# Tracked stair carrier with two front flippers

## Who and why
- Our service crews carry tools, spares and cartons to plant rooms that have no lift.
- They need a radio-controlled tracked carrier with a flat deck and two front flippers (swinging tracked arms).
- We build and repair our own field equipment.

## Work
- Payload: 50 kg, its centre up to 150 mm above the deck.
- Stairs: 30 degrees, steps up to 170 mm high, up and down, sometimes met askew.
- Speed on the level: at least 0.8 m/s.
- At least 30 minutes of continuous climbing per charge.
- It stays put on a stair when power fails.

## Size and mass
- Passes a 700 mm door.
- At most 1,200 mm long with flippers level.
- Turns on the spot on a landing 1,100 mm square, flippers raised.
- Deck at least 600 x 350 mm, 400 to 550 mm above the floor.
- A closed space of at least 40 litres for instruments fitted later, with cable entries on both sides.
- At most 75 kg empty, so that three people can carry it.

## Power and safety
- 48 V system with 1,000 W of rated motor power.
- Charges from our depot chargers: 54.6 V, 5 A.
- Latching emergency stop on the machine, at least 400 mm above the floor, and a stop on the transmitter.

## Environment and upkeep
- Light rain, wet floors, grit.
- Crews change batteries and tracks on site with hand tools.

## Volume and making
- 60 a year.
- Our workshop mills, turns, cuts, bends, welds, prints and paints. Regular suppliers cast, forge, mould, extrude, stamp, cut gears, plate, and make rubber goods and circuit boards.

# The design

**What the stair asks for**

A 170 mm step at 30 degrees puts the nosings 170 / sin 30 = 340 mm apart along the slope. To rest on two of them at all times, the carrier needs 680 mm of straight track. It must also turn on a 1,100 mm landing, so I keep the main tracks short, with a 472 mm wheelbase, and let the flippers, swung down in line with them, add about 405 mm. That gives some 875 mm of support on the stair. With the flippers up, the farthest corner is the deck's front one, at √(425² + 210²) = 474 mm from the middle.

The load sets the direction of travel. I take 56 kg for the carrier, with its centre 200 mm up, and 50 kg at 644 mm. Together their centre is at about 409 mm, and on 30 degrees it moves 409 x tan 30 = 236 mm downhill. That is the whole distance from the middle to a wheel axis. So the flippers must lie downhill: the carrier climbs rear first and descends flippers first. The body sits 72 mm ahead of the middle, toward the flippers. An inclinometer stops the carrier at 25 degrees nose up. Backed over the top of a stair, though, it falls past that angle by its own weight, so an ultrasonic sensor in the belly, 247 mm behind the middle, stops the tracks at a drop of over 80 mm. From full speed that would be too late: 90 mm to react and 200 to brake, even at 2 m/s². In reverse on the level the control board therefore holds 0.4 m/s, which takes 40 mm and, at 1 m/s², another 80. Braking throws the centre back by 42, and these 162 mm leave 85 to spare. Backing onto a step lifts the sensor too, so it no longer counts once the nose is 4 degrees down. It bars only reverse, so that the carrier can drive away from the edge forwards.

**Fitting the drives between the tracks**

The tracks are 70 mm wide and the flippers run outboard of them, 622 mm over all. Flippers inboard of the tracks would take 73 mm a side from the hull and leave 158 mm between its side plates. Even at the full 700 mm that is 236 mm, and a track motor with its gearbox and mounting needs 248 mm.

Each track has a 400 W, 3,000 rpm servo motor with a 20:1 planetary gearbox. It can't sit on the wheel's axis, because the flipper's shaft runs there, so an 06B chain on 15 and 30 teeth drives a hollow axle. Two motors end to end would need 496 mm and I have 304, so they lie one behind the other, 78 mm apart. Hence one chain has 48 links and the other 64.

Climbing takes 106 kg x 9.81 x sin 30 = 520 N, or 30 N m a side at the track's 114.6 mm pitch radius; with friction I allow 38. The motor gives 1.27 x 20 x 2 x 0.85 = 43 N m. At 40 N m the chain pulls 40 / 0.0456 = 880 N, and the gearbox shaft is rated for 3,000 N. The hollow axle is 42CrMo4 on two 6009 bearings behind a lip seal.

**Flippers that hold without power**

One motor for both flippers would lock them together, and a step met askew needs them at different angles. So each has its own 100 W motor, 20:1 gearbox and 50:1 worm. A second planetary stage would waste less, but then the motor's brake alone would hold the load. The worm's lead angle is 3.8 degrees, so at rest it holds by itself. I pay for that in efficiency: 0.32 x 20 x 50 x 0.34 = 109 N m. I estimate 82 N m to lift the loaded nose and 137 to back onto a stair, so the second relies on the motor's short peak.

A hard landing could overload the worm wheel's teeth, so the bronze wheel sits between two steel cones pressed by a disc spring. They slip at 2 x 0.1 x 6,400 N x 39 mm / sin 15 = 190 N m. The flipper shaft's thinnest loaded section is 23 mm, which then sees 80 MPa in torsion.

The flipper belt needs no motor. Its root pulley is bolted to the front wheel and has 72 teeth of 10 mm pitch; the wheel has 45 of 16 mm. Both advance 720 mm a turn, so belt and track run at one speed. On a stair's edge I expect the belt to pull the tip axle with up to 4.3 kN, so that axle is 42CrMo4 too.

**Hull, batteries and deck**

Two 8 mm aluminium side plates carry everything that turns. They are pocketed 6 mm deep for mass. A 2 mm folded pan wraps their edges, six ribs back the belly, and most of the electrics stand on a tray above them. The batteries could go in the hull, but the motors fill its front half. The space inside each track loop is free, low and reached from outside, so each side takes one 48 V, 7.5 Ah pack in a sealed box.

A deck at 494 mm leaves a tall gap over the hull. I make that gap the closed instrument space: a folded and welded 1.5 mm shell, 705 x 420 x 222 mm, with three channels under the deck and four 16 mm ports a side.

**Making sixty a year**

That is 240 wheel rims and 840 rollers, too few to design around moulds. Rims, pulleys and rollers are turned from acetal, which allows thick sections, and the toothed ones are then milled. The wheels' screws clamp on knurled steel bushes, so the plastic doesn't creep under them. Sheet parts are 5052, except for a steel aerial bracket, laser cut and mostly bent; plates, arms and the hubs of wheels and flippers are 6061 or 7075, turned or milled; the battery cradles are printed in ASA. Tracks, belts, worm sets, gearmotors, chains, bearings and all electrics but the control board are bought.

**Wiring and stopping**

Each pack has its own 40 A fuse, followed by a key isolator, a contactor and a fused block for four drivers. The drivers bolt to the side plates, which take their heat. No cable enters a wheel or a flipper. Going downhill on full packs, the motors feed power back, so a brake chopper starts at 56 V; its resistor bears a loaded descent at full speed for about half a minute. On longer descents braking could then fail, so the control board holds the speed to 0.17 m/s on any descent steeper than 4 degrees. At 64 kg and fully loaded, the carrier pulls with 114 kg x 9.81 x sin 30 = 559 N, which makes 95 W even without friction, and the resistor bears 100 W continuously. One contact of the stop button opens the supply of the contactor's coil, the other that of the brakes and the drivers' enable.

**Putting it together**

The pan gets its ribs, drop sensor and tray first. Each side is built flat on its plate, with axle, chain drive and flipper gear, then slides into the pan, and cross tubes join the two. Rollers, packs, wheels and tracks follow, then the flippers, lid and body. The rear axle slides 30 mm forward, and the 60 mm of slack lets the track's guide rib over the rims.

**Check against the brief**

- 50 kg on 30 degree stairs: torque isn't shown yet. At the parts' 64 kg it takes 41 N m, and the motor's 43 leaves only 5 % to spare, with a friction that I guessed. The pull must be measured before release; if it is too high, a 14-tooth motor sprocket gives 46 N m and still 0.84 m/s. Climbing a 170 mm step is to be tested, and it is my main risk: the rear wheel's axis is only 125 mm up, so the cleats must grip the riser. The grip needed has to be worked out first, and the 3.5 mm cleats made taller if they can't give it.
- Steps met askew: each flipper moves alone; to be tested.
- Speed: met forwards, 75 rpm x 720 mm = 0.9 m/s against 0.8; in reverse on the level it is held to 0.4, which is a miss, so the crews must be asked whether that will do.
- Climbing time: met on paper. 800 W / 0.85 = 940 W, and 720 Wh lasts 46 minutes against 30.
- Holding without power: spring-applied brakes and the worms; to be tested loaded. Each track motor's brake must hold 559 / 2 x 0.1146 / 40 = 0.8 N m, which its order doesn't state yet.
- Door: met, 622 mm of 700.
- Length: met, 1,053 mm, and 1,065 with every adjustment fully out, of 1,200.
- Landing: met, a 948 mm circle on 1,100.
- Deck: met, 705 x 420 mm at 494 mm, against 600 x 350 at 400 to 550.
- Closed space: met, 64 litres against 40, but the body must come off and ten screws out to reach it.
- Mass: met on estimate, against 75 kg. My budget is 56 kg; the parts add up to about 64, so it must be weighed.
- Supply: met, 48 V, 2 x 400 + 2 x 100 = 1,000 W, with a 54.6 V charging socket.
- Stops: met for the button, 455 mm up against 400. The control board acts on a stop from the transmitter, but the transmitter is still to be chosen.
- Rain, wet floors and grit: to be tested. The main joints are sealed, but the rear axles' slots are only covered and still need a seal under each slider, and I claim no IP number.
- Changing batteries: met, four screws a box. Tracks: met with hand tools, but the flipper and its root pulley must come off first.
- 60 a year: the processes suit it; not costed.

Other trade-offs: the roller bars clear the floor by only 21 mm, so I ramp their ends. The brakes have no hand release, so a dead carrier must be dragged or lifted. On a stair it could slide onto someone, so three people carry it, unloaded, by four loops of sleeved webbing, which must come with it but aren't in the model yet. One person takes the two that hook into the rear eye bolts. The other two go through the windows of the flipper arms, in the 9 mm between arm and belt, as hands on the hull's front would be caught under the deck. By the parts' weights the carrier's centre is some 90 mm ahead of the middle, so with the flippers level the rear person bears about 26 kg and the others 19 each. The loops must come off before it drives, or the belts catch them. The chains are adjusted from above, with body and lid off. The deck has no lashing points of its own. A load could slide off on a stair, so it must be strapped down to the four eye bolts at the hull's ends.

The drop sensor, the speed limits and the loops guard people on a stair, so I release the carrier only once each has been tried there.

design.py (build123d, millimetres) builds the pieces and their assembly, and ends with product, the parts list, where each made piece names the folder of its shop programs. Its other words: bodies: what moves as one, the first standing still; joins: how the copies of a body hold; joints: a tree, each at 0 in the pose drawn; couples: gears, screws, belts and cables; rolls: how it runs on the floor; cables: drawn only; order: each copy with the way it comes from, and how far; show: about six seconds of the product at work; along: threaded on before the wire is fixed; carries: the load of its use; yearly: how many are made in a year; spec: the ratings, loads, sizes and flows of such a product; drives: what moves each axis; tools: tool points with their payload. Part 1 of 4:

FILE: design.py
"""Tracked cargo carrier with two front flippers. +x is forward, the right side is -y."""
import functools
import math

from build123d import *

# Sizes that end in _Y are distances from the middle plane, the same on both sides.
# All threads are in metal, and screws are set with medium threadlocker.

RIGHT, LEFT = -1, 1
SIDES = (RIGHT, LEFT)
CLEAR = {3: 3.4, 4: 4.5, 5: 5.5, 6: 6.6, 8: 9, 10: 11}  # ISO 273 clearance holes
COUNTERSINK = {4: 9.1, 5: 11.3, 6: 13.6, 8: 18.1}  # for ISO 10642 heads
TUBE_TAP, SHAFT_TAP, SLIDER_TAP = 22, 21, 24  # lengths of threads
CLINCH = {4: (5.4, 7.9, 2), 5: (6.4, 8.7, 2), 6: (8.7, 11, 4)}  # clinch nuts: hole, body, height
B6900, B6001, B6204, B6807, B6009, B30202 = (10, 22, 6), (12, 28, 8), (20, 47, 14), (35, 47, 7), (45, 75, 16), (15, 35, 11.75)  # bore, outside, width
NIP, GRIP = 0.02, 0.015  # the ring that turns is pressed: wheels are bored NIP under their bearings (N7), shafts stand GRIP over them (m5); the other ring slides
ACETAL_NIP = 0.1  # acetal is bored further under its bearings, as it grows away from them when warm
SEAL = (50, 72, 8)  # DIN 3760 lip seal


def polar(radius, angle):
    return radius * math.cos(math.radians(angle)), radius * math.sin(math.radians(angle))


def circle_of(radius, count, start=0):
    return [polar(radius, start + 360 * k / count) for k in range(count)]


def square_of(pitch):
    return [(x * pitch / 2, y * pitch / 2) for x in (-1, 1) for y in (-1, 1)]


def centres_for(length, r1, r2):
    """The distance between two wheels that a belt of this pitch length spans."""
    c = length / 3
    for _ in range(20):
        a = math.asin((r1 - r2) / c)
        c = (length - r1 * (math.pi + 2 * a) - r2 * (math.pi - 2 * a)) / (2 * math.cos(a))
    return c


# Main tracks and wheels
AXLE_Z = 125
TRACK_PITCH, TRACK_TEETH, RIM_TEETH = 16, 104, 45
WHEELBASE = (TRACK_TEETH - RIM_TEETH) * TRACK_PITCH / 2
FRONT_X, REAR_X = WHEELBASE / 2, -WHEELBASE / 2
TRACK_Y, TRACK_W = 168, 70
TRACK_CLEATS, TRACK_CLEAT = 32, (9, 3.5)  # cleat: foot and height
RIB_W, RIB_H, RIB_GROOVE = 8, 9, 10  # guide rib inside the track
RIM_D, RIM_BORE, RIM_WEB_BORE, RIM_WEB_T = 228, 200, 160, 12
RIM_SCALLOP_D, RIM_BUSH, KNURL = 186, (10, 16, 1.5), 0.1  # steel bushes in the acetal: shank, flange, its thickness; how far their knurl bites
RIM_GAP_D, RIM_GAP_R = 9, 113.5  # round gaps between the teeth
DISC_D, DISC_T, FRONT_DISC_T, DISC_BEVEL = 194, 6, 8, 1.2
DISC_RECESS = (114, 156, 2.5)  # in the rear disc's inner face
DISC_Y = TRACK_Y + TRACK_W - DISC_T
RIM_SCREWS = circle_of(89, 5)
REAR_TURN, FRONT_TURN = 36, -8
WASHER_D, WASHER_T = 38, 7

# Hull
PLATE_Y, PLATE_T = 152, 8
PLATE_OUT_Y = PLATE_Y + PLATE_T
TAIL_X, NOSE_X, FLOOR_Z, TOP_Z, CORNER = -298, 310, 48, 243, 35
HULL_PROFILE = [(TAIL_X, TOP_Z), (TAIL_X, FLOOR_Z + CORNER), (TAIL_X + CORNER, FLOOR_Z), (NOSE_X - CORNER, FLOOR_Z), (NOSE_X, FLOOR_Z + CORNER), (NOSE_X, TOP_Z)]
PAN_T, PAN_R, PAN_W, PAN_LIP = 2, 2.5, 324, 24
TAIL_OUT_X, NOSE_OUT_X = TAIL_X - PAN_T, NOSE_X + PAN_T
EDGE_Y = PLATE_Y + PLATE_T / 2  # screws into the plates' edges
PAN_FLOOR_SCREWS, PAN_WALL_SCREWS = (-250, -218, -175, 175, 218, 250), (100, 140, 180)  # x along the floor, z up the walls
FLOOR_RIB, FLOOR_RIB_XS, FLOOR_RIB_SCREW_Y = (12, 15), (-195, -117, -39, 39, 117, 195), 128
FLOOR_RIB_SEAT = (19, 4, 3.2)  # in the side plates: width, depth, corner
TUBE_D, TUBE_BORE, TUBES = 18, 8, [(-270, 215), (118, 228)]
GASKET_T, GASKET_FITTED, LID_T = 1.5, 1.2, 1.2
LID_Z = TOP_Z + GASKET_FITTED
LID_SCREWS = [(x, y) for x in (TAIL_X + 13, NOSE_X - 13) for y in (-90, 0, 90)]
RAIL, RAIL_WALL, RAIL_ENDS, RAIL_SCREWS = 20, 2, (-255, 305), (-200, -50, 100, 250)
RAIL_Z = LID_Z + LID_T
POCKET_DEEP, POCKET_R = 6, 8.5  # pockets that lighten the side plates: from x, to x, from z, to z
SHARED_POCKETS = [(-258, -152, 68, 96), (-146, -14, 82, 144), (14, 62, 82, 158), (-10, 54, 164, 216), (212, 260, 186, 222)]
INNER_POCKETS = {RIGHT: SHARED_POCKETS + [(92, 170, 74, 170), (104, 140, 176, 214)], LEFT: SHARED_POCKETS + [(68, 170, 74, 170), (110, 180, 176, 214)]}
OUTER_POCKETS = [(-244, -148, 158, 222)]

# Rollers under the hull, track guides and side boxes
ROLLER_D, ROLLER_Z, ROLLER_PITCH, ROLLERS = 29, 30, 35, 7
ROLLER_XS = [(k - (ROLLERS - 1) / 2) * ROLLER_PITCH for k in range(ROLLERS)]
ROLLER_PIN, ROLLER_SUNK = (10, 70, 8, 13), 8  # ISO 7379 shoulder, its length, thread, its length; how far the shoulder is sunk in the bar
ROLLER_SHIM, ROLLER_CAP = (16, 10.1, 1), (24, 11, 2.5)  # outside, bore, thickness
BAR_W, BAR_H, BAR_L, BAR_SCREWS = 20, 25, 240, [k * ROLLER_PITCH for k in (-2.5, -0.5, 0.5, 2.5)]
BAR_RAMP, BAR_FLANGE, BAR_SINK, BAR_FLANGE_SCREWS = 30, (26, 5), (9.5, 13), FLOOR_RIB_XS[1:-1]
BAR_Z, BAR_Y = FLOOR_Z - PAN_T - BAR_H, EDGE_Y + BAR_W / 2
ROLLER_YS = (BAR_Y + ROLLER_SHIM[2], TRACK_Y + TRACK_W)
ROLLER_BEARING_YS = (ROLLER_YS[0], BAR_Y - ROLLER_SUNK + ROLLER_PIN[1] - B6900[2] - 0.2)
GUIDE_L, GUIDE_H, GUIDE_W, GUIDE_Z, GUIDE_SCREWS = 190, 15, 28, 226.5, (-30, 30)
BOX_L, BOX_H, BOX_DEEP, BOX_Z, BOX_EAR = 168, 165, 76, 132, 18
BOX_SCREWS = [(x, z) for x in (-95, 95) for z in (-66, 66)]
BOX_SEAL, BOX_SEAL_T, BOX_SPACER = [(206, 168, 3), (160, 150, 3)], 6, (8, 4.3, 4)  # outline and window, with their corners
SHEET_T, SHEET_R = 1.5, 1.5
PACK, PAD_T, PACK_SOCKET_Z = (150, 140, 68), 5, 104
CRADLE_T, CRADLE_H, CRADLE_CORNER, CRADLE_FRAME, CRADLE_PLAY, CRADLE_LEAD = 3, 45, 30, 20, 0.3, (2, 8)
CRADLE_SCREWS, CRADLE_SUNK = [(x, z) for x in (-62, 62) for z in (-58, 58)], 0.5  # their heads stand clear of the pack
PACK_PLUG, PACK_SOCKET, PACK_SOCKET_HOLES = (12, 22, 26), (18, 28, 20), 38
PACK_SOCKET_SCREWS = [(0, PACK_SOCKET_Z + way * PACK_SOCKET_HOLES / 2) for way in (-1, 1)]

# Rear axle
TENSION_TRAVEL = (-10, 30)  # back to tighten the track; forward, its 60 of slack let the guide rib over both rims, which takes 57
TENSION_DROP, SLIDER, SLIDER_TAIL, SLIDER_DROP = 13, (76, 36, 14), 23, 4
REAR_HUB_Y, REAR_BEARING_YS, HUB_SPIGOT = 174, (177, 220), (58, 2)
HUB_SCREWS = circle_of(48, 4, 25 - REAR_TURN)

# Front axle
HOUSING_Y, HOUSING_END_Y, HOUSING_SPIGOT, HOUSING_FLANGE = 150, 214, 88, (116, 7)
HOUSING_SCREWS = circle_of(50, 6, 30)
FRONT_BEARING_YS, HOUSING_SEAL_Y = (157, 187), 205.5
SPACER_L = FRONT_BEARING_YS[1] - FRONT_BEARING_YS[0] - B6009[2]
AXLE_Y, AXLE_END_Y, AXLE_STEP_Y, AXLE_FLANGE = 112, 250, 160, (80, 7)
AXLE_SCREWS = circle_of(33, 6)
KM8, KM9 = (40, 58, 9), (45, 65, 10)  # DIN 981 locknuts: thread, outside, width
MB8, MB9, TAB_T = (50, 62), (56, 69), 1.25  # DIN 5406 tab washers: ring, teeth; thickness
TAB_SLOT, TAB_SLOT_AT, TAB_SLOT_DEEP = (7, 0, 20), 5, 2.4  # for their tongues; its middle counts from the thread's start
AXLE_SPROCKET_HUB, SPROCKET_T, SUPPORT_RING = (62, 30), 5.3, (55, 45.1, 3)  # DIN 988 S
SPROCKET_Y = FRONT_BEARING_YS[0] - SUPPORT_RING[2] - AXLE_SPROCKET_HUB[1]
CHAIN_Y = SPROCKET_Y + SPROCKET_T / 2
AXLE_KEY, AXLE_KEY_Y, AXLE_KEY_DEEP = (14, 6, 25), 141, 4  # DIN 6885-3, the low key for hollow shafts: 80 MPa at the peak torque
KEYWAY_DEEP = {3: 1.4, 5: 2.3, 14: 2.2}  # in the hub: DIN 6885-1, and -3 for the low key
INNER_BUSH, OUTER_BUSH = (30, 32, 22, 37, 1), (30, 38, 30, 46, 4)  # bore, outside, length, flange, its thickness

# Track drives: ISO 606 chain 06B-1
CHAIN_PITCH, CHAIN_ROLLER, CHAIN_PLATE, WHEEL_SPROCKET, MOTOR_SPROCKET = 9.525, 6.35, 8.2, 30, 15
CHAIN_PIN = (3.28, 13.5)  # diameter, length; the connecting link's clip stands 3.3 further out, toward the side plate
CHAIN_LINKS = {RIGHT: 48, LEFT: 64}
CHAIN_RADII = [n * CHAIN_PITCH / (2 * math.pi) for n in (WHEEL_SPROCKET, MOTOR_SPROCKET)]
CHAIN_CENTRES = {s: centres_for(n * CHAIN_PITCH, *CHAIN_RADII) for s, n in CHAIN_LINKS.items()}
MOTOR_Z = 98
MOTOR_X = {s: FRONT_X - math.sqrt(c ** 2 - (AXLE_Z - MOTOR_Z) ** 2) for s, c in CHAIN_CENTRES.items()}
MOTOR_SQUARE, MOTOR_PILOT, MOTOR_SHAFT, MOTOR_SHAFT_L, MOTOR_SPROCKET_HUB = 60, 50, 16, 39, (34, 26)
MOTOR_BOLTS, MOTOR_SOCKETS = circle_of(35, 4, 45), (150, 190)
GEARBOX_L, MOTOR_L, MOTOR_KEY, MOTOR_KEY_Y, SET_SCREW_Y, SOCKET_H = 80, 128, (5, 5, 25), 137.5, 140, 10
DRIVE_PLATE_Y, DRIVE_PLATE_T, POST_D = 112, 6, 20
POST_L = PLATE_Y - DRIVE_PLATE_Y - DRIVE_PLATE_T
POSTS = [(-44, 50), (-44, -39), (34, -39)]  # from the motor's axis; the chain shoe swings on the first
SHOE_L, SHOE_ARM, SHOE_BOSS, SHOE_PLAY, SHOE_SOLE, SHOE_SOLE_R = 104, 10, 28, 0.2, (88, 14), 30
JACK_AT, JACK_BLOCK, JACK_BLOCK_SCREWS, JACK_L = (44, 86), (36, 16, 33), [(-11, 0), (11, 0)], 60  # the screw that presses the shoe down

# Flipper drives
MODULE, WHEEL_TEETH, WORM_PD, WHEEL_W, BACKLASH = 2, 50, 30, 18, 0.15
LEAD_ANGLE = math.degrees(math.asin(MODULE / WORM_PD))
WORM_LEAD = math.pi * MODULE / math.cos(math.radians(LEAD_ANGLE))
WHEEL_PD = WHEEL_TEETH * WORM_LEAD / math.pi
WORM_UP = (WHEEL_PD + WORM_PD) / 2
WORM_Z = AXLE_Z + WORM_UP
WORM_THREAD, WORM_SHOULDER, WORM_TAIL, INPUT_D = 20, 32, 64, 10  # from the worm's middle
WORM_SEAT = WORM_SHOULDER + B30202[2]
CASE_Y, CASE_T, CASE_HALF, CASE_BORE, CASE_WALL, CASE_BACK, CASE_LIP = 64, 46, 49, 110, 3, 4, (44, 1.5)
CASE_OUT_Y, WORM_Y = CASE_Y + CASE_T, CASE_Y + CASE_T / 2
CASE_BEARING_YS, CASE_BOSS_D = (54, CASE_OUT_Y - CASE_LIP[1] - B6807[2]), 56
CASE_POSTS, CASE_EAR_T, CASE_SPIGOT = [(-39, 97), (39, 97), (0, -66)], 14, (14, 2.5)  # from the flipper's axis
CASE_END_SCREWS, COVER_SCREWS = square_of(36), [(x, z) for x in (-44, 44) for z in (-40, 40)]
COVER_Y, COVER_WEB_Y, COVER_D, COVER_T, COVER_PLAY = CASE_BEARING_YS[0] - CASE_LIP[1], 57, 128, 4, 0.15
CAP_T, CAP_D, SHIM = 6, 42, (35, 30, 0.5)  # a 30202's cup bears on a shoulder of 30 bore, which clears its cage
GEARMOTOR_X, GEARMOTOR_PILOT, GEARMOTOR, GEARMOTOR_FLANGE_T, GEARMOTOR_SOCKETS = -90, 25, (42, 146), 6, (-10, 10)
COUPLING, INPUT_KEY, WORM_KEY_X, GEAR_KEY_X = (18, 41), (3, 3, 16), -54.5, -75.5
SHAFT_D, SHAFT_HEX, SHAFT_STUB, SHAFT_WAIST = 29.97, 25, 15, (23, 135, 222)
SHAFT_SHOULDER_YS = (CASE_BEARING_YS[1] + B6807[2], AXLE_END_Y + OUTER_BUSH[4] + 0.5)
ENCODER_Y, SHAFT_Y, SHAFT_HEX_Y, SHAFT_END_Y = 51, 32, 80, 281.5
CONE_D, CONE_ANGLE, CONE_GAP, CONE_W, CONE_HOLES = 80, 15, 4, 8.5, (11, circle_of(29.5, 4))  # the diameter at the wheel's faces
CLUTCH_Y, CLUTCH_SQUARE, SPRING_T, SPRING_FITTED = CASE_BEARING_YS[0], (41, 6.5), 2.25, 3.2
CLUTCH_THREAD_Y, CONE_Y = CLUTCH_Y + B6807[2] + 1, WORM_Y - CONE_GAP / 2 - CONE_W
READER_SCREWS, READER_SPACER = [(-14, 37.5), (14, 37.5)], (6, 3.2, COVER_WEB_Y - ENCODER_Y)

# Flippers
FLIPPER_ANGLE, FLIPPER_RANGE = {RIGHT: 15.5, LEFT: 25.5}, (-45, 90)  # from level
BELT_PITCH, BELT_TEETH, ROOT_TEETH, TIP_TEETH = 10, 132, 72, 24
BELT_RADII = [n * BELT_PITCH / (2 * math.pi) for n in (ROOT_TEETH, TIP_TEETH)]
FLIPPER_L = centres_for(BELT_TEETH * BELT_PITCH, *BELT_RADII)
BELT_Y, BELT_W, BELT_BACK, BELT_CORD, BELT_GAP_D = 244, 40, 4.5, 0.9, 6  # cord: above the land
BELT_CLEATS, BELT_CLEAT = 53, (4, 1.5)
BELT_RIB, BELT_GROOVE = (6, 5), (7, 5.5)  # the guide rib that keeps the belt on the tip pulley, and its groove in both pulleys
ROOT_D, TIP_D = (2 * (r - BELT_CORD) for r in BELT_RADII)
TEETH_YS = (BELT_Y - 1, BELT_Y + BELT_W + 1)
ROOT_Y, ROOT_FOOT_Y, ROOT_POCKET_D, ROOT_SCALLOP_D = 238.5, 248, 208, 182
FLANGE_D, FLANGE_BORE, FLANGE_T, FLANGE_SCREWS = 233, 156, 2, circle_of(100, 5, 36)
INSERT_HOLE = (7, 17)  # for the brass inserts that take these screws
ARM_Y, ARM_T, ARM_WEB, ARM_RIB, ARM_POCKET_R = 293, 18, 4, 4, 3.2
ARM_ROOT_R, ARM_SHOULDER, ARM_TIP_R, ARM_BORE, ARM_PAD_X = 90, (43, 94), 28, 62, 372
ARM_WINDOW = ((125, 40), (290, 6.5))  # x and radius of its two ends
ARM_RIBS = [(polar(33, 150), polar(88, 150)), (polar(33, 65), ARM_SHOULDER), (polar(33, 25), (158, 71)), ((158, 71), (ARM_PAD_X + 6, -21))]
ARM_SCREWS, ARM_HOLES = circle_of(68, 5, 36), [(182, 43), (305, 31)]
HUB_WAIST = (62, 257)
HUB_HOLES = (25, circle_of(50, 5))
HUB_Y, HUB_BOSS_D, HUB_FLANGE, HUB_RECESS, HUB_END_Y = 242, 80, (152, 7), (56, 283.5), 301
TIP_SCREWS, TIP_SLIDE, TIP_SINK, TIP_SINK_W = circle_of(17, 3), 3, 10, 12.5
TIP_FLANGE_D, TIP_FLANGE_T, TIP_BEARING_YS, TIP_AXLE_Y, TIP_AXLE_FLANGE = 79, 3, (248, 272), 245, 46
TIP_DISH, TIP_RECESS = (66, 1.5), (42, 60, 2)  # in the flange, and round the hub on the open side

# Cargo body
BODY_X, BODY_L, BODY_W, BODY_H = 72, 705, 420, 222
BODY_LIP, END_LIP = 26, 37
PORT_D, PORT_XS, PORT_Z = 16, (-117.5, -58.5, 58.5, 117.5), 385
BASE_L, BASE_W, BASE_H, BASE_T, BASE_SEAL_T, BASE_SEAL_W = 673, 406, 9, 2, 7, 20
BASE_SEAL = [(BASE_L, BASE_W - 2, 3), (BASE_L - 2 * BASE_SEAL_W + 4, BASE_W - 2 * BASE_SEAL_W - 2, 3)]  # outline and window, with their corners
BODY_SPACER = (10, 5.3, 5)  # outside, bore, length
BASE_Z = RAIL_Z + RAIL
BODY_Z = BASE_Z + BASE_T + BODY_SPACER[2]
DECK_Z = BODY_Z + BODY_H
BASE_SCREWS = [(x, y) for x in (-290, -145, 0, 145, 290) for y in (-193, 193)]
STIFFENER, STIFFENER_XS = (44, 22), (-176, 0, 176)
BRACKET_T, BRACKET_R, BRACKET_W, BRACKET_Y, BRACKET_FOOT, BRACKET_DROP = 4, 5, 46, 85, 82, 54
BRACKET_XS = (TAIL_OUT_X - BRACKET_T, NOSE_OUT_X)
BRACKET_BOLT, BRACKET_SCREW_Z, BRACKET_PITCH, BRACKET_SLIDE = 69, 224, 26, 3

# Aerial
AERIAL_L, AERIAL_DS, AERIAL_LEAN, AERIAL_Y = 446, (13, 8), 8, -140
SHELF_Z, SHELF_T, SHELF_L, SHELF_W, SHELF_DROP, SHELF_SEAT = 249, 3, 48, 40, 44, 28
SHELF_SCREWS = [(AERIAL_Y, 214), (AERIAL_Y, 230)]

# Electrics
DRIVER, DRIVER_XS, DRIVER_Z, DRIVER_HOLES = (118, 76, 34), (-196, -76), 188, 110
DRIVER_SOCKETS = {"bus": (-16, -18), "encoder": (16, 18), "power": (-16, 18), "motor": (16, -18)}
DRIVER_SCREWS = [(x + way * DRIVER_HOLES / 2, DRIVER_Z) for x in DRIVER_XS for way in (-1, 1)]
DRIVER_SOCKET_H, TERMINAL_H, PLUG_H, FOOT_T = 8, 6, 7, 3
TRAY, TRAY_X, TRAY_SCREW_Y, TRAY_Z = (212, 240), -126, 114, FLOOR_Z + FLOOR_RIB[1]
TRAY_SCREWS = [(x, s * TRAY_SCREW_Y) for x in FLOOR_RIB_XS[:3:2] for s in SIDES]
UNITS = {  # case, distance of the holes in its foot, studs for single cores, keyed sockets
    "Fuse": ((52, 40, 24), 68, {"right": (16, -10), "left": (16, 10), "common": (-16, -10), "charge": (-16, 10)}, {}),
    "Converter fuse": ((36, 16, 20), 50, {"in": (10, 0), "out": (-10, 0)}, {}),
    "Contactor": ((48, 44, 52), 64, {"in": (-13, -10), "out": (13, -10)}, {"control": (-13, 10)}),
    "Distribution block": ((72, 60, 28), 88, {"plus": (27, -20), "right minus": (27, 0), "left minus": (27, 20), "converter minus": (-27, -20), "charge minus": (-27, 0)},
                           {"right track": (-9, -20), "right flipper": (9, -20), "chopper": (9, 0), "left track": (-9, 20), "left flipper": (9, 20)}),
    "Converter": ((56, 50, 30), 72, {"plus": (18, -12), "minus": (18, 12)}, {"24 V": (-18, 0)}),
    "Receiver": ((36, 36, 14), 52, {}, {"data": (9, 0), "aerial": (-9, 0)}),
    "Brake chopper": ((110, 60, 30), 126, {}, {"bus": (40, 0)})}
ON_TRAY = {"Fuse": (-70, -86), "Converter fuse": (-90, -53), "Contactor": (-72, -16), "Distribution block": (-72, 48), "Converter": (-180, -82), "Receiver": (-180, -30)}
TRAY_STUDS = [(x + way * UNITS[name][1] / 2, y) for name, (x, y) in ON_TRAY.items() for way in (-1, 1)]
CHOPPER_Z = 160  # on the nose wall, which takes its heat
CHOPPER_STUDS = [(0, CHOPPER_Z + way * UNITS["Brake chopper"][1] / 2) for way in (-1, 1)]
BOARD, BOARD_AT, BOARD_HOLES, STANDOFF_L = (96, 110, 1.6), (-178, 52), [(x, y) for x in (-43, 43) for y in (-50, 50)], 10
BOARD_Z, BOARD_CORNER = TRAY_Z + STANDOFF_L, 3
BOARD_PLUGS = {"supply": (-24, -47), "receiver": (24, -47), "stop": (-40, -20), "drop sensor": (-40, 20), "contactor": (40, -34), "right track": (40, -14), "right flipper": (40, 8), "left flipper": (40, 30),
               "left track": (22, 47), "right encoder": (1, 47), "left encoder": (-18, 47)}
STOP_SOCKET_AT, ISOLATOR_AT, CHARGE_AT, GLAND_AT = (0, 185), (-70, 140), (70, 140), (-112, 178)  # y, z on the hull's rear wall
BODY_TAIL_X, STOP_AT, STOP_GLAND_AT = BODY_X - BODY_L / 2, (0, 455), (0, 300)  # y, z on the body's rear end
STOP_HOLE, SOCKET_HOLE, GLAND_HOLE = 22.3, 16.2, 12.2
DROP_SENSOR_AT, DROP_SENSOR = (-247, 50), (50, 5)  # x, y in the belly; how far it stands above and below the pan's outer face

# The load: length, depth, height
CARTON_Y = -110
LARGE_CARTON, MIDDLE_CARTON, SMALL_CARTON, TOP_CARTON, WHITE_CARTON = (254, 300, 120), (182, 240, 124), (173, 240, 116), (189, 260, 126), (120, 75, 197)


# Sketches that several pieces share

UP, DOWN = (Align.CENTER, Align.CENTER, Align.MIN), (Align.CENTER, Align.CENTER, Align.MAX)


def half_section(outside, inside=(), start=0, edge=0.5, sharp=()):
    """Half of a turned piece, as steps of (diameter, where it ends). Outer corners are chamfered, except beside grooves and on the sharp diameters."""
    def corners(steps, sign):
        points, begin = [], start
        for k, (d, end) in enumerate(steps):
            groove = lambda i: 0 < i < len(steps) - 1 and steps[i][1] - steps[i - 1][1] < 12 and sign * steps[i][0] < min(sign * steps[i - 1][0], sign * steps[i + 1][0])
            for z, other, way in ((begin, k - 1, 1), (end, k + 1, -1)):
                stands_out = not 0 <= other < len(steps) or sign * (d - steps[other][0]) > 2.5 * edge and not groove(other)
                pair = [(d / 2 - sign * edge, z), (d / 2, z + way * edge)] if d and d not in sharp and stands_out and end - begin > 1.5 * edge else [(d / 2, z)]
                points += pair[::way]
            begin = end
        return points
    points = corners(outside, 1) + corners(inside or [(0, outside[-1][1])], -1)[::-1]
    return Plane.XZ * Face(Wire.make_polygon([(r, z - start) for r, z in points]))


def bent(points, t, r, plane=Plane.XZ):
    """The section of a bent sheet: the points follow one face, the metal lies on their left, and the bends have the inner radius r."""
    points = [Vector(p) for p in points]
    ways = [(b - a).normalized() for a, b in zip(points, points[1:])]
    lefts = [Vector(-w.Y, w.X) for w in ways]
    other = [p + (a + b) * (t / (1 + a.dot(b))) for p, a, b in zip(points, lefts[:1] + lefts, lefts + lefts[-1:])]
    face = Face(Wire.make_polygon(points + other[::-1]))
    for p, q, a, b in zip(points[1:], other[1:], ways, ways[1:]):
        for corner, radius in zip((p, q) if a.cross(b).Z > 0 else (q, p), (r + t, r)):
            face = face.fillet_2d(radius, [face.vertices().sort_by_distance(corner)[0]])
    return plane * face


def loop(r1, r2, c, x=0):
    """The outline round two circles, the first at x and the second c further on."""
    a = math.degrees(math.asin((r1 - r2) / c))
    one, two = Vector(x, 0), Vector(x + c, 0)
    p, q, u, v = one + Vector(polar(r1, 90 - a)), two + Vector(polar(r2, 90 - a)), two + Vector(polar(r2, a - 90)), one + Vector(polar(r1, a - 90))
    return Face(Wire([Edge.make_three_point_arc(p, one - Vector(r1, 0), v), Edge.make_line(v, u), Edge.make_three_point_arc(u, two + Vector(r2, 0), q), Edge.make_line(q, p)]))


def round_loop(r1, r2, c, count, first, rise=0, grow=(1, 1)):
    """Even places along a pitch line, clockwise from the angle first on wheel 1; each lies rise outside it, with its y pointing out."""
    a = math.degrees(math.asin((r1 - r2) / c))
    run, wrap1, wrap2 = c * math.cos(math.radians(a)), r1 * math.radians(180 + 2 * a), r2 * math.radians(180 - 2 * a)
    length, places = 2 * run + wrap1 + wrap2, []
    for k in range(count):
        s = (k * length / count + r1 * math.radians(90 - a - first)) % length
        if s < 2 * run + wrap2:
            on_2 = min(max(s - run, 0), wrap2)
            angle, radius, centre, along = 90 - a - math.degrees(on_2 / r2), r2 * grow[1], c, s - run - on_2
        else:
            angle, radius, centre, along = a - 90 - math.degrees((s - 2 * run - wrap2) / r1), r1 * grow[0], 0, 0
        places.append(Pos(centre, 0) * Rot(0, 0, angle - 90) * Pos(along, radius + rise))
    return places


def second_wheel(r1, r2, c, first):
    """The angle of a tooth gap on wheel 2, when one on wheel 1 stands at the angle first."""
    a = math.asin((r1 - r2) / c)
    return 90 - math.degrees(a + (r1 * (math.radians(90 - first) - a) - c * math.cos(a)) / r2)


def cleated_belt(radii, c, teeth, first, cord, back, tooth, cleats, cleat):
    """A track in place: round teeth (radius, depth of their middles under the pitch line) inside, cleats outside."""
    r1, r2 = radii
    with BuildSketch(mode=Mode.PRIVATE) as belt:
        add(loop(r1 - cord + back, r2 - cord + back, c))
        add(loop(r1 - cord, r2 - cord, c), mode=Mode.SUBTRACT)
        with Locations(*round_loop(r1, r2, c, teeth, first, -tooth[1])):
            Circle(tooth[0])
        with Locations(*round_loop(r1, r2, c, cleats, first, back - cord + cleat[1])):
            Trapezoid(cleat[0], cleat[1] + 0.5, 70, align=(Align.CENTER, Align.MAX))
    return belt.sketch


def keyseat(key, shaft, z, depth):
    """A closed DIN 6885 keyseat on the +x side of a shaft along z."""
    with BuildSketch(Plane.YZ.offset(shaft / 2 - depth), mode=Mode.PRIVATE) as slot:
        with Locations((0, z)):
            SlotOverall(key[2], key[0], rotation=90)
    return slot.sketch


def keyway(width, to):
    """A broached DIN 6885 keyway on the +x side of a bore."""
    return Face(Wire.make_polygon([(0, -width / 2), (to, -width / 2), (to, width / 2), (0, width / 2)]))


def hexagon(across):
    """Its corners lie on x."""
    return Face(Wire.make_polygon(circle_of(across / math.sqrt(3), 6)))


def ring_face(inner_d, outer_d):
    return Face(Wire.make_circle(outer_d / 2), [Wire.make_circle(inner_d / 2)])


def scalloped(d, bosses, boss_r):
    """A round pocket that leaves these bosses standing, with the corners that a 12 mm cutter leaves."""
    with BuildSketch(mode=Mode.PRIVATE) as pocket:
        Circle(d / 2)
        with Locations(*bosses):
            Circle(boss_r, mode=Mode.SUBTRACT)
        fillet(pocket.vertices().filter_by(lambda v: abs(v.Y) > 1), 6.5)
    return pocket.face()


def countersunk(size, sunk=0):
    """A hole for an ISO 10642 screw at each of the locations in force."""
    CounterSinkHole(CLEAR[size] / 2, COUNTERSINK[size] / 2 + sunk, counter_sink_angle=90)


# Hull

def from_motor(s, spots):
    return [(MOTOR_X[s] + x, MOTOR_Z + z) for x, z in spots]


def from_axle(spots):
    return [(FRONT_X + x, AXLE_Z + z) for x, z in spots]


JACK_SCREWS = [(JACK_AT[0] + x, JACK_AT[1] + z) for x, z in JACK_BLOCK_SCREWS]
SIDE_PLATE_TAPS = {s: [(6, from_motor(s, POSTS + JACK_SCREWS) + from_axle(HOUSING_SCREWS)), (5, [(x, GUIDE_Z) for x in GUIDE_SCREWS]),
                       (4, PACK_SOCKET_SCREWS + DRIVER_SCREWS + [(x, BOX_Z + z) for x, z in BOX_SCREWS + CRADLE_SCREWS])] for s in SIDES}
SIDE_PLATE_EDGE_TAPS = [  # thread, depth, mouth, direction
    *[(4, 10, (x, FLOOR_Z, PLATE_T / 2), (0, 1, 0)) for x in PAN_FLOOR_SCREWS],
    *[(5, 13, (x, FLOOR_Z, PLATE_T / 2), (0, 1, 0)) for x in BAR_SCREWS],
    *[(5, 13, (x, TOP_Z, PLATE_T / 2), (0, -1, 0)) for x in RAIL_SCREWS],
    *[(4, 10, (x, z, PLATE_T / 2), (way, 0, 0)) for x, way in ((TAIL_X, 1), (NOSE_X, -1)) for z in PAN_WALL_SCREWS]]


def side_plate_blank():
    """Drawn in the robot's x and z."""
    with BuildPart() as blank:
        with BuildSketch() as outline:
            Polygon(*HULL_PROFILE, align=None)
            fillet(outline.vertices().filter_by(lambda v: v.Y < TOP_Z), PAN_R + 0.5)
            with Locations((REAR_X + sum(TENSION_TRAVEL) / 2, AXLE_Z)):
                SlotCenterToCenter(TENSION_TRAVEL[1] - TENSION_TRAVEL[0], B6204[0] + 0.3, mode=Mode.SUBTRACT)
            with Locations((0, PACK_SOCKET_Z)):
                RectangleRounded(PACK_PLUG[0] + 2, PACK_PLUG[1] + 2, 3, mode=Mode.SUBTRACT)
        extrude(amount=PLATE_T)
        for d, spots in ((CLEAR[10], TUBES), (HOUSING_SPIGOT, [(FRONT_X, AXLE_Z)])):
            with Locations(*spots):
                Hole(d / 2)
    return blank.part


def plate_pockets(pockets):
    return [Pos((x0 + x1) / 2, (z0 + z1) / 2) * RectangleRounded(x1 - x0, z1 - z0, POCKET_R).face() for x0, x1, z0, z1 in pockets]


def rib_seats():
    """Open to the plate's lower edge."""
    return [Pos(x, FLOOR_Z) * RectangleRounded(FLOOR_RIB_SEAT[0], 2 * FLOOR_RIB[1], FLOOR_RIB_SEAT[2]).face() for x in FLOOR_RIB_XS]


def side_plate(s):
    """z = 0 is the inner face of the right plate; the left one is mirrored, and has its motor further back."""
    blank, inner, outer, seats = side_plate_blank(), plate_pockets(INNER_POCKETS[s]), plate_pockets(OUTER_POCKETS), rib_seats()
    with BuildPart() as plate:
        add(blank)
        extrude(Sketch(inner), POCKET_DEEP, mode=Mode.SUBTRACT)
        extrude(Pos(0, 0, PLATE_T) * Sketch(outer), -POCKET_DEEP, mode=Mode.SUBTRACT)
        extrude(Sketch(seats), FLOOR_RIB_SEAT[1], mode=Mode.SUBTRACT)
        with Locations(*from_axle(CASE_POSTS)):
            Cylinder(CASE_SPIGOT[0] / 2, CASE_SPIGOT[1], align=UP, mode=Mode.SUBTRACT)
        for d, spots in SIDE_PLATE_TAPS[s] + [(CLEAR[8], from_axle(CASE_POSTS))]:
            with Locations(*spots):
                Hole(d / 2)
        for size, depth, at, along in SIDE_PLATE_EDGE_TAPS:
            with Locations(Plane(at, z_dir=along)):
                Cylinder(size / 2, depth, align=UP, mode=Mode.SUBTRACT)
        if s == LEFT:
            mirror(about=Plane.XY.offset(PLATE_T / 2), mode=Mode.REPLACE)
    return plate.part


def make_right_side_plate():
    return side_plate(RIGHT)


def make_left_side_plate():
    return side_plate(LEFT)


FLOOR_RIB_HALF = PLATE_Y + FLOOR_RIB_SEAT[1] - 0.2
FLOOR_RIB_TAPS = [(size, (0, s * y, FLOOR_RIB[1])) for size, y in ((5, FLOOR_RIB_SCREW_Y), (4, TRAY_SCREW_Y)) for s in SIDES]


def make_floor_rib():
    """Backs the belly, with its ends in the side plates; it ties the roller bars and carries the tray"""
    with BuildPart() as rib:
        Box(FLOOR_RIB[0], 2 * FLOOR_RIB_HALF, FLOOR_RIB[1], align=UP)
        for size, at in FLOOR_RIB_TAPS:
            with Locations(at):
                Hole(size / 2)
    return rib.part


def make_tray():
    """Keeps the electrics clear of a dent in the belly, and of water on it"""
    with BuildPart() as tray:
        with BuildSketch():
            with Locations((TRAY_X, 0)):
                RectangleRounded(*TRAY, 6)
            for d, spots in ((CLEAR[4], TRAY_SCREWS), (4, TRAY_STUDS), (4.2, BOARD_SCREWS)):
                with Locations(*spots):
                    Circle(d / 2, mode=Mode.SUBTRACT)
        extrude(amount=SHEET_T)
    return tray.part


def make_cross_tube():
    with BuildPart() as tube:
        revolve(half_section([(TUBE_D, 2 * PLATE_Y)], [(TUBE_BORE, 2 * PLATE_Y)]), Axis.Z)
        for end in (Plane.XY, Plane((0, 0, 2 * PLATE_Y), z_dir=(0, 0, -1))):
            with Locations(end):
                Cylinder(5, TUBE_TAP, align=UP, mode=Mode.SUBTRACT)  # M10
    return tube.part


def make_belly_pan():
    """Floor, both end walls and the lips for the lid, wrapped round the side plates and bedded on their edges in MS polymer sealant"""
    lip_z, both = TOP_Z - PAN_T, lambda y: (-y, y)
    inside = [(NOSE_OUT_X - PAN_LIP, lip_z), (NOSE_X, lip_z), *HULL_PROFILE[-2:0:-1], (TAIL_X, lip_z), (TAIL_OUT_X + PAN_LIP, lip_z)]
    walls = [(CLEAR[4], [(y, z) for y in both(EDGE_Y) for z in PAN_WALL_SCREWS]), (CLINCH[6][0], BRACKET_SCREWS)]
    tail = [(CLEAR[8], [(y, AXLE_Z - TENSION_DROP) for y in both(PLATE_Y - SLIDER[2] / 2)]), (CLINCH[4][0], SHELF_SCREWS), (STOP_HOLE, [ISOLATOR_AT]), (SOCKET_HOLE, [CHARGE_AT, STOP_SOCKET_AT]), (GLAND_HOLE, [GLAND_AT])]
    floor = [(CLEAR[size], [(x, y) for x in xs for y in both(row)]) for size, xs, row in ((4, PAN_FLOOR_SCREWS, EDGE_Y), (5, BAR_SCREWS, EDGE_Y), (5, FLOOR_RIB_XS, FLOOR_RIB_SCREW_Y))]
    with BuildPart() as pan:
        extrude(bent(inside, PAN_T, PAN_R), PAN_W / 2, both=True)
        with Locations(*[(0, y, lip_z - PAN_R - 1) for y in both(PLATE_Y + 9.5)]):
            Box(2 * WHEELBASE, 20, 20, align=UP, mode=Mode.SUBTRACT)  # the lips lie between the side plates
        for plane, holes in ((Plane.YZ.offset(NOSE_X), walls + [(4, CHOPPER_STUDS)]), (Plane.YZ.offset(TAIL_OUT_X), walls + tail), (Plane.XY.offset(FLOOR_Z - PAN_T), floor + [(GLAND_HOLE, [DROP_SENSOR_AT])]), (Plane.XY.offset(lip_z), [(CLINCH[4][0], LID_SCREWS)])):
            with BuildSketch(plane):
                for d, spots in holes:
                    with Locations(*spots):
                        Circle(d / 2)
            extrude(amount=PAN_T, mode=Mode.SUBTRACT)
    return pan.part


BRACKET_SCREWS = [(s * BRACKET_Y + way * BRACKET_PITCH / 2, BRACKET_SCREW_Z) for s in SIDES for way in (-1, 1)]
BRACKET_BOLTS = [(x + BRACKET_BOLT, y) for x in BRACKET_XS for y, _ in BRACKET_SCREWS]
BOARD_SCREWS = [(BOARD_AT[0] + x, BOARD_AT[1] + y) for x, y in BOARD_HOLES]


def lid_outline():
    with BuildSketch(mode=Mode.PRIVATE) as lid:
        with Locations(((TAIL_X + NOSE_X) / 2, 0)):
            RectangleRounded(NOSE_OUT_X - TAIL_OUT_X, PAN_W, 3)
        with Locations(*LID_SCREWS):
            Circle(CLEAR[4] / 2, mode=Mode.SUBTRACT)
        with Locations(*[(x, s * EDGE_Y) for x in RAIL_SCREWS for s in SIDES]):
            Circle(CLEAR[5] / 2, mode=Mode.SUBTRACT)
    return lid.sketch


def make_lid():
    with BuildPart() as lid:
        extrude(lid_outline(), LID_T)
    return lid.part


def make_lid_gasket():  # 40 Shore A
    with BuildPart() as gasket:
        with BuildSketch():
            add(lid_outline())
            with Locations(((TAIL_X + NOSE_X) / 2, 0)):
                RectangleRounded(NOSE_OUT_X - TAIL_OUT_X - 2 * PAN_LIP, 2 * PLATE_Y - 6, 5, mode=Mode.SUBTRACT)
        extrude(amount=GASKET_T)
    return gasket.part


def make_body_rail():
    """Square tube along the lid; the screw heads pass through its upper wall"""
    with BuildPart() as rail:
        with BuildSketch(Plane.YZ.offset(RAIL_ENDS[0])):
            Rectangle(RAIL, RAIL)
            Rectangle(RAIL - 2 * RAIL_WALL, RAIL - 2 * RAIL_WALL, mode=Mode.SUBTRACT)
        extrude(amount=RAIL_ENDS[1] - RAIL_ENDS[0])
        with Locations(*[(x, 0, RAIL / 2) for x in RAIL_SCREWS]):
            CounterBoreHole(CLEAR[5] / 2, 5, RAIL / 2)
    return rail.part


BAR_END = BAR_L / 2 + BAR_H / math.tan(math.radians(BAR_RAMP))


def make_roller_bar():
    """Ramped at both ends, with its screws sunk. The flange's screws, in the floor ribs, take the rollers' tilt; the roller screws' shoulders sit in bored seats"""
    with BuildPart() as bar:
        with BuildSketch(Plane.XZ.offset(BAR_W / 2)):
            Polygon((-BAR_L / 2, 0), (BAR_L / 2, 0), (BAR_END, BAR_H), (-BAR_END, BAR_H), align=None)
        extrude(amount=-BAR_W - BAR_FLANGE[0])
        with Locations((0, BAR_W / 2)):
            Box(2 * BAR_END, BAR_FLANGE[0], BAR_H - BAR_FLANGE[1], align=(Align.CENTER, Align.MIN, Align.MIN), mode=Mode.SUBTRACT)
        with Locations(*[Pos(x, 0) * Rot(180, 0, 0) for x in BAR_SCREWS]):
            CounterBoreHole(CLEAR[5] / 2, BAR_SINK[0] / 2, BAR_SINK[1])
        with Locations(*[Pos(x, EDGE_Y - FLOOR_RIB_SCREW_Y, BAR_H - BAR_FLANGE[1]) * Rot(180, 0, 0) for x in BAR_FLANGE_SCREWS]):
            countersunk(5)
        with Locations(*[Plane.XZ * Pos(x, ROLLER_Z - BAR_Z, BAR_W / 2) for x in ROLLER_XS]):
            CounterBoreHole(ROLLER_PIN[2] / 2, ROLLER_PIN[0] / 2, ROLLER_SUNK, BAR_W)  # M8
    return bar.part


def make_roller():
    """Runs on two sealed ball bearings."""
    (start, end), (first, second), groove, seat = ROLLER_YS, ROLLER_BEARING_YS, TRACK_Y + TRACK_W / 2, B6900[1] - ACETAL_NIP
    outside = [(ROLLER_D, groove - RIB_GROOVE / 2), (ROLLER_D - 11, groove + RIB_GROOVE / 2), (ROLLER_D, end)]
    inside = [(seat, first + B6900[2]), (19, groove - RIB_GROOVE), (ROLLER_PIN[0] + 1, groove + RIB_GROOVE), (19, second), (seat, end - ROLLER_CAP[2]), (ROLLER_CAP[0], end)]
    with BuildPart() as roller:
        revolve(half_section(outside, inside, start, 0.3), Axis.Z)
    return roller.part


def make_roller_cap():
    """Pressed into the roller's end; the key reaches the screw through it."""
    return make_spacer(ROLLER_CAP[0] + 0.08, *ROLLER_CAP[1:])


def make_track_guide():
    """A skid under the upper run"""
    with BuildPart() as guide:
        with BuildSketch():
            RectangleRounded(GUIDE_L, GUIDE_H, 6)
            with Locations(*[(x, 0) for x in GUIDE_SCREWS]):
                Circle(CLEAR[5] / 2, mode=Mode.SUBTRACT)
        extrude(amount=GUIDE_W)
    return guide.part


BOX_WALL = BOX_DEEP - BOX_SPACER[2]


def make_side_box():
    """Top, front and bottom of the battery cover; its edges, at z = 0, press into the seal."""
    y = BOX_H / 2
    with BuildPart() as box:
        extrude(bent([(y, 0), (y, BOX_WALL), (-y, BOX_WALL), (-y, 0)], SHEET_T, SHEET_R, Plane.YZ), BOX_L / 2, both=True)
    return box.part


def make_box_end():
    """Welded tight into the cover, flush with its end at x = 0; the ear lies on the seal."""
    with BuildPart() as end:
        extrude(bent([(-SHEET_T, BOX_WALL - SHEET_T), (-SHEET_T, 0), (BOX_EAR, 0)], SHEET_T, SHEET_R), BOX_H / 2 - SHEET_T, both=True)
        fillet(end.edges().filter_by(Axis.X).group_by(Axis.Z)[-1], SHEET_R + 0.5)
        with Locations(*[(x - BOX_L / 2, y) for x, y in BOX_SCREWS if x > 0]):
            Hole(CLEAR[4] / 2)
    return end.part


def foam_frame(outline, window, t, holes, d):
    with BuildPart() as seal:
        with BuildSketch():
            RectangleRounded(*outline)
            RectangleRounded(*window, mode=Mode.SUBTRACT)
            with Locations(*holes):
                Circle(d / 2, mode=Mode.SUBTRACT)
        extrude(amount=t)
    return seal.part


def make_box_seal():
    """Closed-cell foam; the spacers in its holes set its squeeze"""
    return foam_frame(*BOX_SEAL, BOX_SEAL_T, BOX_SCREWS, BOX_SPACER[0])


def make_battery_cradle():
    """Its four corners centre the pack before the plug enters, and carry it while the cover is off"""
    length, height = (size + 2 * CRADLE_PLAY for size in PACK[:2])
    with BuildPart() as cradle:
        with BuildSketch():
            RectangleRounded(length + 2 * CRADLE_T, height + 2 * CRADLE_T, 8)
            RectangleRounded(length - 2 * CRADLE_FRAME, height - 2 * CRADLE_FRAME, 8, mode=Mode.SUBTRACT)
        extrude(amount=CRADLE_H)
        with BuildSketch(Plane.XY.offset(CRADLE_T)):
            RectangleRounded(length, height, 5)
        extrude(amount=CRADLE_H, mode=Mode.SUBTRACT)
        for z, grow in ((CRADLE_H - CRADLE_LEAD[1], 0), (CRADLE_H, CRADLE_LEAD[0])):
            with BuildSketch(Plane.XY.offset(z)):
                RectangleRounded(length + 2 * grow, height + 2 * grow, 5 + grow)
        loft(ruled=True, mode=Mode.SUBTRACT)
        with Locations((0, 0, CRADLE_T)):
            Box(length - 2 * CRADLE_CORNER, 2 * height, CRADLE_H, align=UP, mode=Mode.SUBTRACT)
            Box(2 * length, height - 2 * CRADLE_CORNER, CRADLE_H, align=UP, mode=Mode.SUBTRACT)
            with Locations(*CRADLE_SCREWS):
                countersunk(4, CRADLE_SUNK)
    return cradle.part


def make_battery_pad():
    with BuildPart() as pad:
        with BuildSketch():
            RectangleRounded(PACK[0] - 20, PACK[1] - 20, 10)
        extrude(amount=PAD_T)
    return pad.part


# Wheels

def make_wheel_rim():
    groove, web = TRACK_W / 2, TRACK_W - DISC_T - RIM_WEB_T
    with BuildPart() as rim:
        revolve(half_section([(RIM_D, TRACK_W)], [(RIM_BORE, web), (RIM_WEB_BORE, TRACK_W - DISC_T), (DISC_D + 0.2, TRACK_W)], edge=0.3, sharp=[RIM_D, RIM_WEB_BORE]), Axis.Z)
        extrude(Pos(0, 0, groove) * ring_face(RIM_D - 2 * RIB_H - 2, 2 * RIM_D), RIB_GROOVE / 2, both=True, mode=Mode.SUBTRACT)
        extrude(scalloped(RIM_SCALLOP_D, RIM_SCREWS, RIM_BUSH[0]), TRACK_W, mode=Mode.SUBTRACT)
        with PolarLocations(RIM_GAP_R, RIM_TEETH):
            Hole(RIM_GAP_D / 2)
        with Locations(*RIM_SCREWS):
            Hole(RIM_BUSH[0] / 2)
    return rim.part


def flanged_bush(bore, length):
    """z = 0 is the end that is clamped on the disc, so that the screw's force stays in metal and the knurled shank drives the acetal."""
    with BuildPart() as bush:
        revolve(half_section([(RIM_BUSH[0] + KNURL, length), (RIM_BUSH[1], length + RIM_BUSH[2])], edge=0.3), Axis.Z)
        Hole(bore / 2)
    return bush.part


def make_rim_bush():
    return flanged_bush(6, RIM_WEB_T)  # M6


def make_pulley_bush():
    return flanged_bush(CLEAR[6], ROOT_FOOT_Y - DISC_Y - FRONT_DISC_T)


def make_rear_disc():
    with BuildPart() as disc:
        revolve(half_section([(DISC_D, DISC_T)], [(HUB_SPIGOT[0], HUB_SPIGOT[1] + 0.3), (WASHER_D + 1, DISC_T)], edge=0.4, sharp=[DISC_D]), Axis.Z)
        edges = disc.edges().filter_by(GeomType.CIRCLE).group_by(SortBy.RADIUS)[-1].sort_by(Axis.Z)
        chamfer(edges[0], 0.4)
        chamfer(edges[-1], DISC_BEVEL)
        extrude(ring_face(*DISC_RECESS[:2]), DISC_RECESS[2], mode=Mode.SUBTRACT)
        with Locations(*[(x, y, DISC_T) for x, y in RIM_SCREWS]):
            countersunk(6)
        with Locations(*HUB_SCREWS):
            Hole(2.5)  # M5
    return disc.part


def make_rear_hub():
    end = DISC_Y + HUB_SPIGOT[1]
    with BuildPart() as hub:
        revolve(half_section([(58, DISC_Y - 6), (110, DISC_Y), (HUB_SPIGOT[0] - 0.05, end)], [(41, REAR_BEARING_YS[0]), (B6204[1] - NIP, end)], REAR_HUB_Y), Axis.Z)
        with Locations(*HUB_SCREWS):
            Hole(CLEAR[5] / 2)
    return hub.part


def make_rear_axle():
    """Its tang slides in the side plate's slot, and the centre screw clamps it there"""
    end = REAR_BEARING_YS[1] + B6204[2] - 0.5
    with BuildPart() as axle:
        revolve(half_section([(B6204[0], PLATE_OUT_Y - 2), (B6204[0] - 0.6, PLATE_OUT_Y), (54, PLATE_OUT_Y + 7), (26, REAR_BEARING_YS[0]), (B6204[0], end)], [(CLEAR[8], end)], PLATE_Y + 1), Axis.Z)
    return axle.part


def make_spacer(outside, bore, length):
    with BuildPart() as spacer:
        revolve(half_section([(outside, length)], [(bore, length)], edge=0.3), Axis.Z)
    return spacer.part


def make_rear_spacer():
    return make_spacer(26, B6204[0] + 0.2, REAR_BEARING_YS[1] - REAR_BEARING_YS[0] - B6204[2])


def make_slider():
    """The nut of the centre screw; it covers the slot, and the tension screw draws it back"""
    with BuildPart() as slider:
        with Locations((-SLIDER_TAIL, -SLIDER_DROP)):
            Box(*SLIDER, align=(Align.MIN, Align.CENTER, Align.MIN))
        Hole(4)  # M8
        with Locations(Plane.YZ * Pos(-TENSION_DROP, SLIDER[2] / 2, SLIDER[0] - SLIDER_TAIL)):
            CounterBoreHole(4, CLEAR[8] / 2, SLIDER[0] - SLIDER_TAP)  # M8
    return slider.part


def make_end_washer():
    with BuildPart() as washer:
        revolve(half_section([(28, 1), (WASHER_D, WASHER_T)], edge=0.4), Axis.Z)
        with Locations((0, 0, WASHER_T)):
            countersunk(8)
    return washer.part


def make_bearing_housing():
    first, second = FRONT_BEARING_YS
    outside = [(HOUSING_SPIGOT - 0.04, PLATE_OUT_Y - 2), (HOUSING_SPIGOT - 0.6, PLATE_OUT_Y), (HOUSING_FLANGE[0], PLATE_OUT_Y + HOUSING_FLANGE[1]), (85, HOUSING_END_Y)]
    inside = [(B6009[1] + 0.01, first - 2.65), (78, first), (B6009[1] + 0.01, second + B6009[2]), (68, HOUSING_SEAL_Y), (SEAL[1], HOUSING_END_Y)]  # groove: DIN 472 75 x 2.5
    with BuildPart() as housing:
        revolve(half_section(outside, inside, HOUSING_Y), Axis.Z)
        with Locations(*HOUSING_SCREWS):
            Hole(CLEAR[6] / 2)
    return housing.part


def axle_keyseat():
    """Its round corners lie beyond the square ends of the key."""
    return RectangleRounded(AXLE_KEY[2] + 6.2, AXLE_KEY[0], 3.1).face()

def make_hollow_axle():
    """Carries the front wheel; the flipper shaft runs through it"""
    (first, second), seat = FRONT_BEARING_YS, B6009[0] + GRIP
    outside = [(KM9[0], SPROCKET_Y + 0.5), (42.7, SPROCKET_Y + 3.5), (B6009[0] - 0.02, first), (seat, first + B6009[2]), (B6009[0] - 0.4, second), (seat, second + B6009[2]),
               (SEAL[0], DISC_Y - AXLE_FLANGE[1]), (AXLE_FLANGE[0], DISC_Y), (SEAL[0], AXLE_END_Y)]
    keyseat_floor = Plane((B6009[0] / 2 - AXLE_KEY_DEEP, 0, AXLE_KEY_Y - AXLE_Y), (0, 0, 1), (1, 0, 0)) * axle_keyseat()
    with BuildPart() as axle:
        revolve(half_section(outside, [(INNER_BUSH[1], AXLE_STEP_Y), (OUTER_BUSH[1], AXLE_END_Y)], AXLE_Y, edge=0.8), Axis.Z)
        extrude(keyseat_floor, 5, mode=Mode.SUBTRACT)
        extrude(Rot(0, 0, 180) * keyseat(TAB_SLOT, KM9[0], TAB_SLOT_AT, TAB_SLOT_DEEP), 5, mode=Mode.SUBTRACT)
        with Locations(*AXLE_SCREWS):
            Hole(3)  # M6
    return axle.part


def make_front_spacer():
    return make_spacer(52, B6009[0] + 0.2, SPACER_L)


def make_housing_spacer():
    """Between the outer rings, which slide in the housing"""
    return make_spacer(B6009[1] - 0.1, 69, SPACER_L - 0.1)


FRONT_DISC_WINDOWS = (34, circle_of(62, 5, 36))


def make_front_disc():
    with BuildPart() as disc:
        revolve(half_section([(DISC_D, FRONT_DISC_T)], [(SEAL[0] + 0.04, DISC_T), (RIM_WEB_BORE, FRONT_DISC_T)], edge=0.4), Axis.Z)
        with Locations(*[(x, y, DISC_T) for x, y in AXLE_SCREWS]):
            countersunk(6)
        with Locations(*RIM_SCREWS):
            Hole(CLEAR[6] / 2)
        with Locations(*FRONT_DISC_WINDOWS[1]):
            Hole(FRONT_DISC_WINDOWS[0] / 2)
    return disc.part


# Drives

def drive_plate_blank():
    """The track motor's seat, notched over a floor rib; it comes out with motor and sprocket on it"""
    (back, top), _, (ahead, low) = POSTS
    r, side = POST_D / 2, MOTOR_SQUARE / 2 + 3
    with BuildPart() as plate:
        with BuildSketch() as outline:
            Polygon((back - r, low - r), (-26, low - r), (-14, -side), (8, -side), (20, low - r), (ahead + r, low - r), (ahead + r, -side), (side, side), (back, top + r + 4), (back - r, top + r), align=None)
            fillet(outline.vertices(), 6)
        extrude(amount=DRIVE_PLATE_T)
        for d, spots in ((MOTOR_PILOT + 0.02, [(0, 0)]), (CLEAR[6], POSTS)):
            with Locations(*spots):
                Hole(d / 2)
    return plate.part


def drive_plate(s):
    """The motor's bolts are sunk on the side where chain and shoe pass over them; the left plate is mirrored."""
    blank = drive_plate_blank()
    with BuildPart() as plate:
        add(blank)
        with Locations(*[(x, y, DRIVE_PLATE_T) for x, y in MOTOR_BOLTS]):
            countersunk(5)
        if s == LEFT:
            mirror(about=Plane.XY.offset(DRIVE_PLATE_T / 2), mode=Mode.REPLACE)
    return plate.part


def make_drive_plate():
    return drive_plate(RIGHT)


def make_left_drive_plate():
    return drive_plate(LEFT)


def make_drive_post():
    return make_spacer(POST_D, CLEAR[6], POST_L)


def make_chain_shoe():
    """Swings on a post and presses on the chain's upper run. It is drawn on a new chain; 22 down, it has taken up 1.2 % or more of stretch"""
    with BuildPart() as shoe:
        with BuildSketch() as outline:
            with Locations(SHOE_SOLE):
                Circle(SHOE_SOLE_R)
            with Locations((0, SHOE_ARM / 2)):
                Rectangle(SHOE_L, SHOE_SOLE_R, align=(Align.MIN, Align.MAX), mode=Mode.INTERSECT)
            Rectangle(SHOE_L, SHOE_ARM, align=(Align.MIN, Align.CENTER))
            Circle(SHOE_BOSS / 2)
            fillet(outline.vertices().filter_by(lambda v: 0 < v.X < SHOE_SOLE[0] and abs(abs(v.Y) - SHOE_ARM / 2) < 0.01), 8)
        extrude(amount=POST_L - 2 * SHOE_PLAY)
        Hole(POST_D / 2 + 0.05)
    return shoe.part


def make_jack_block():
    """On the side plate at z = 0. Its screw sets the chain shoe, and is reached from above with the lid off"""
    with BuildPart() as block:
        Box(*JACK_BLOCK, align=UP)
        with Locations(*JACK_BLOCK_SCREWS):
            Hole(CLEAR[6] / 2)
        with Locations(Plane.XZ * Pos(0, PLATE_Y - CHAIN_Y)):
            Hole(4)  # M8
    return block.part


def case_outline(ears):
    """Round the wheel and the worm, with bosses for the cover's screws."""
    r, top = CASE_BORE / 2 + CASE_WALL, WORM_UP + CASE_T / 2
    with BuildSketch(mode=Mode.PRIVATE) as outline:
        Circle(r)
        Rectangle(2 * CASE_HALF, top, align=(Align.CENTER, Align.MIN))
        with Locations(*[(x, y) for x, y in COVER_SCREWS if y < 0]):
            Circle(4.5)
        for x, y in CASE_POSTS * ears:
            SlotCenterPoint((x, y - math.copysign(POST_D / 2, y)), (x, y), POST_D)
        on_ring = lambda v: abs(math.hypot(v.X, v.Y) - r) < 0.01 and abs(v.Y) > 1
        fillet(outline.vertices().filter_by(lambda v: on_ring(v) or abs(v.Y - top) < 0.01 and abs(v.X) < CASE_HALF - 1), 8.5)
    return outline.face()


CASE_END_TAPS = {way: [(way * CASE_HALF, WORM_UP + y, CASE_T / 2 + z) for y, z in CASE_END_SCREWS] for way in (-1, 1)}
CASE_TAP = 10


def make_gear_case():
    """Holds the bearings of both worm and wheel, and so their distance. It is filled for life with lithium EP grease NLGI 1, and its joints are closed with
    anaerobic sealant. z = 0 is its open side; turned round, it serves the left"""
    floor, body, with_ears = CASE_BEARING_YS[1] - CASE_Y, case_outline(False), case_outline(True)
    with BuildPart() as case:
        extrude(body, CASE_T, dir=(0, 0, 1))
        extrude(Pos(0, 0, CASE_T) * with_ears, CASE_EAR_T, dir=(0, 0, -1))
        Cylinder(CASE_BORE / 2, floor, align=UP, mode=Mode.SUBTRACT)
        extrude(ring_face(CASE_BOSS_D, CASE_BORE), CASE_T - CASE_BACK, mode=Mode.SUBTRACT)
        with Locations(Pos(0, 0, floor) * Rot(180, 0, 0)):
            CounterBoreHole(CASE_LIP[0] / 2, B6807[1] / 2, B6807[2])
        with Locations(Plane.YZ * Pos(WORM_UP, CASE_T / 2)):
            Hole(B30202[1] / 2)
        with Locations(*[(x, y, CASE_T) for x, y in CASE_POSTS]):
            CounterBoreHole(4, CASE_SPIGOT[0] / 2, CASE_SPIGOT[1], CASE_EAR_T)  # M8
        with Locations(*COVER_SCREWS, *[Plane(at, z_dir=(-way, 0, 0)) for way, taps in CASE_END_TAPS.items() for at in taps]):
            Cylinder(2, CASE_TAP, align=UP, mode=Mode.SUBTRACT)  # M4
    return case.part


def make_gear_cover():
    seat = CLUTCH_Y + B6807[2]
    outside = [(CASE_BOSS_D, COVER_WEB_Y), (CASE_BORE - 2, CASE_Y - COVER_T), (COVER_D, CASE_Y), (CASE_BORE - COVER_PLAY, CASE_Y + 2.5)]
    with BuildPart() as cover:
        revolve(half_section(outside, [(CASE_LIP[0], CLUTCH_Y), (B6807[1], seat), (CASE_BORE - 7, CASE_Y + 2.5)], COVER_Y), Axis.Z)
        for d, spots in ((CLEAR[4], COVER_SCREWS), (3, READER_SCREWS)):  # M3
            with Locations(*spots):
                Hole(d / 2)
    return cover.part


CASE_SPIGOT_L = CASE_SPIGOT[1] - 0.2


def make_case_post():
    """Its spigots locate the gear case on the side plate and take its torque"""
    spigot, length = CASE_SPIGOT_L, PLATE_Y - CASE_OUT_Y
    with BuildPart() as post:
        revolve(half_section([(CASE_SPIGOT[0] - 0.03, 0), (POST_D, length), (CASE_SPIGOT[0] - 0.03, length + spigot)], [(CLEAR[8], length + spigot)], -spigot, 0.3), Axis.Z)
    return post.part
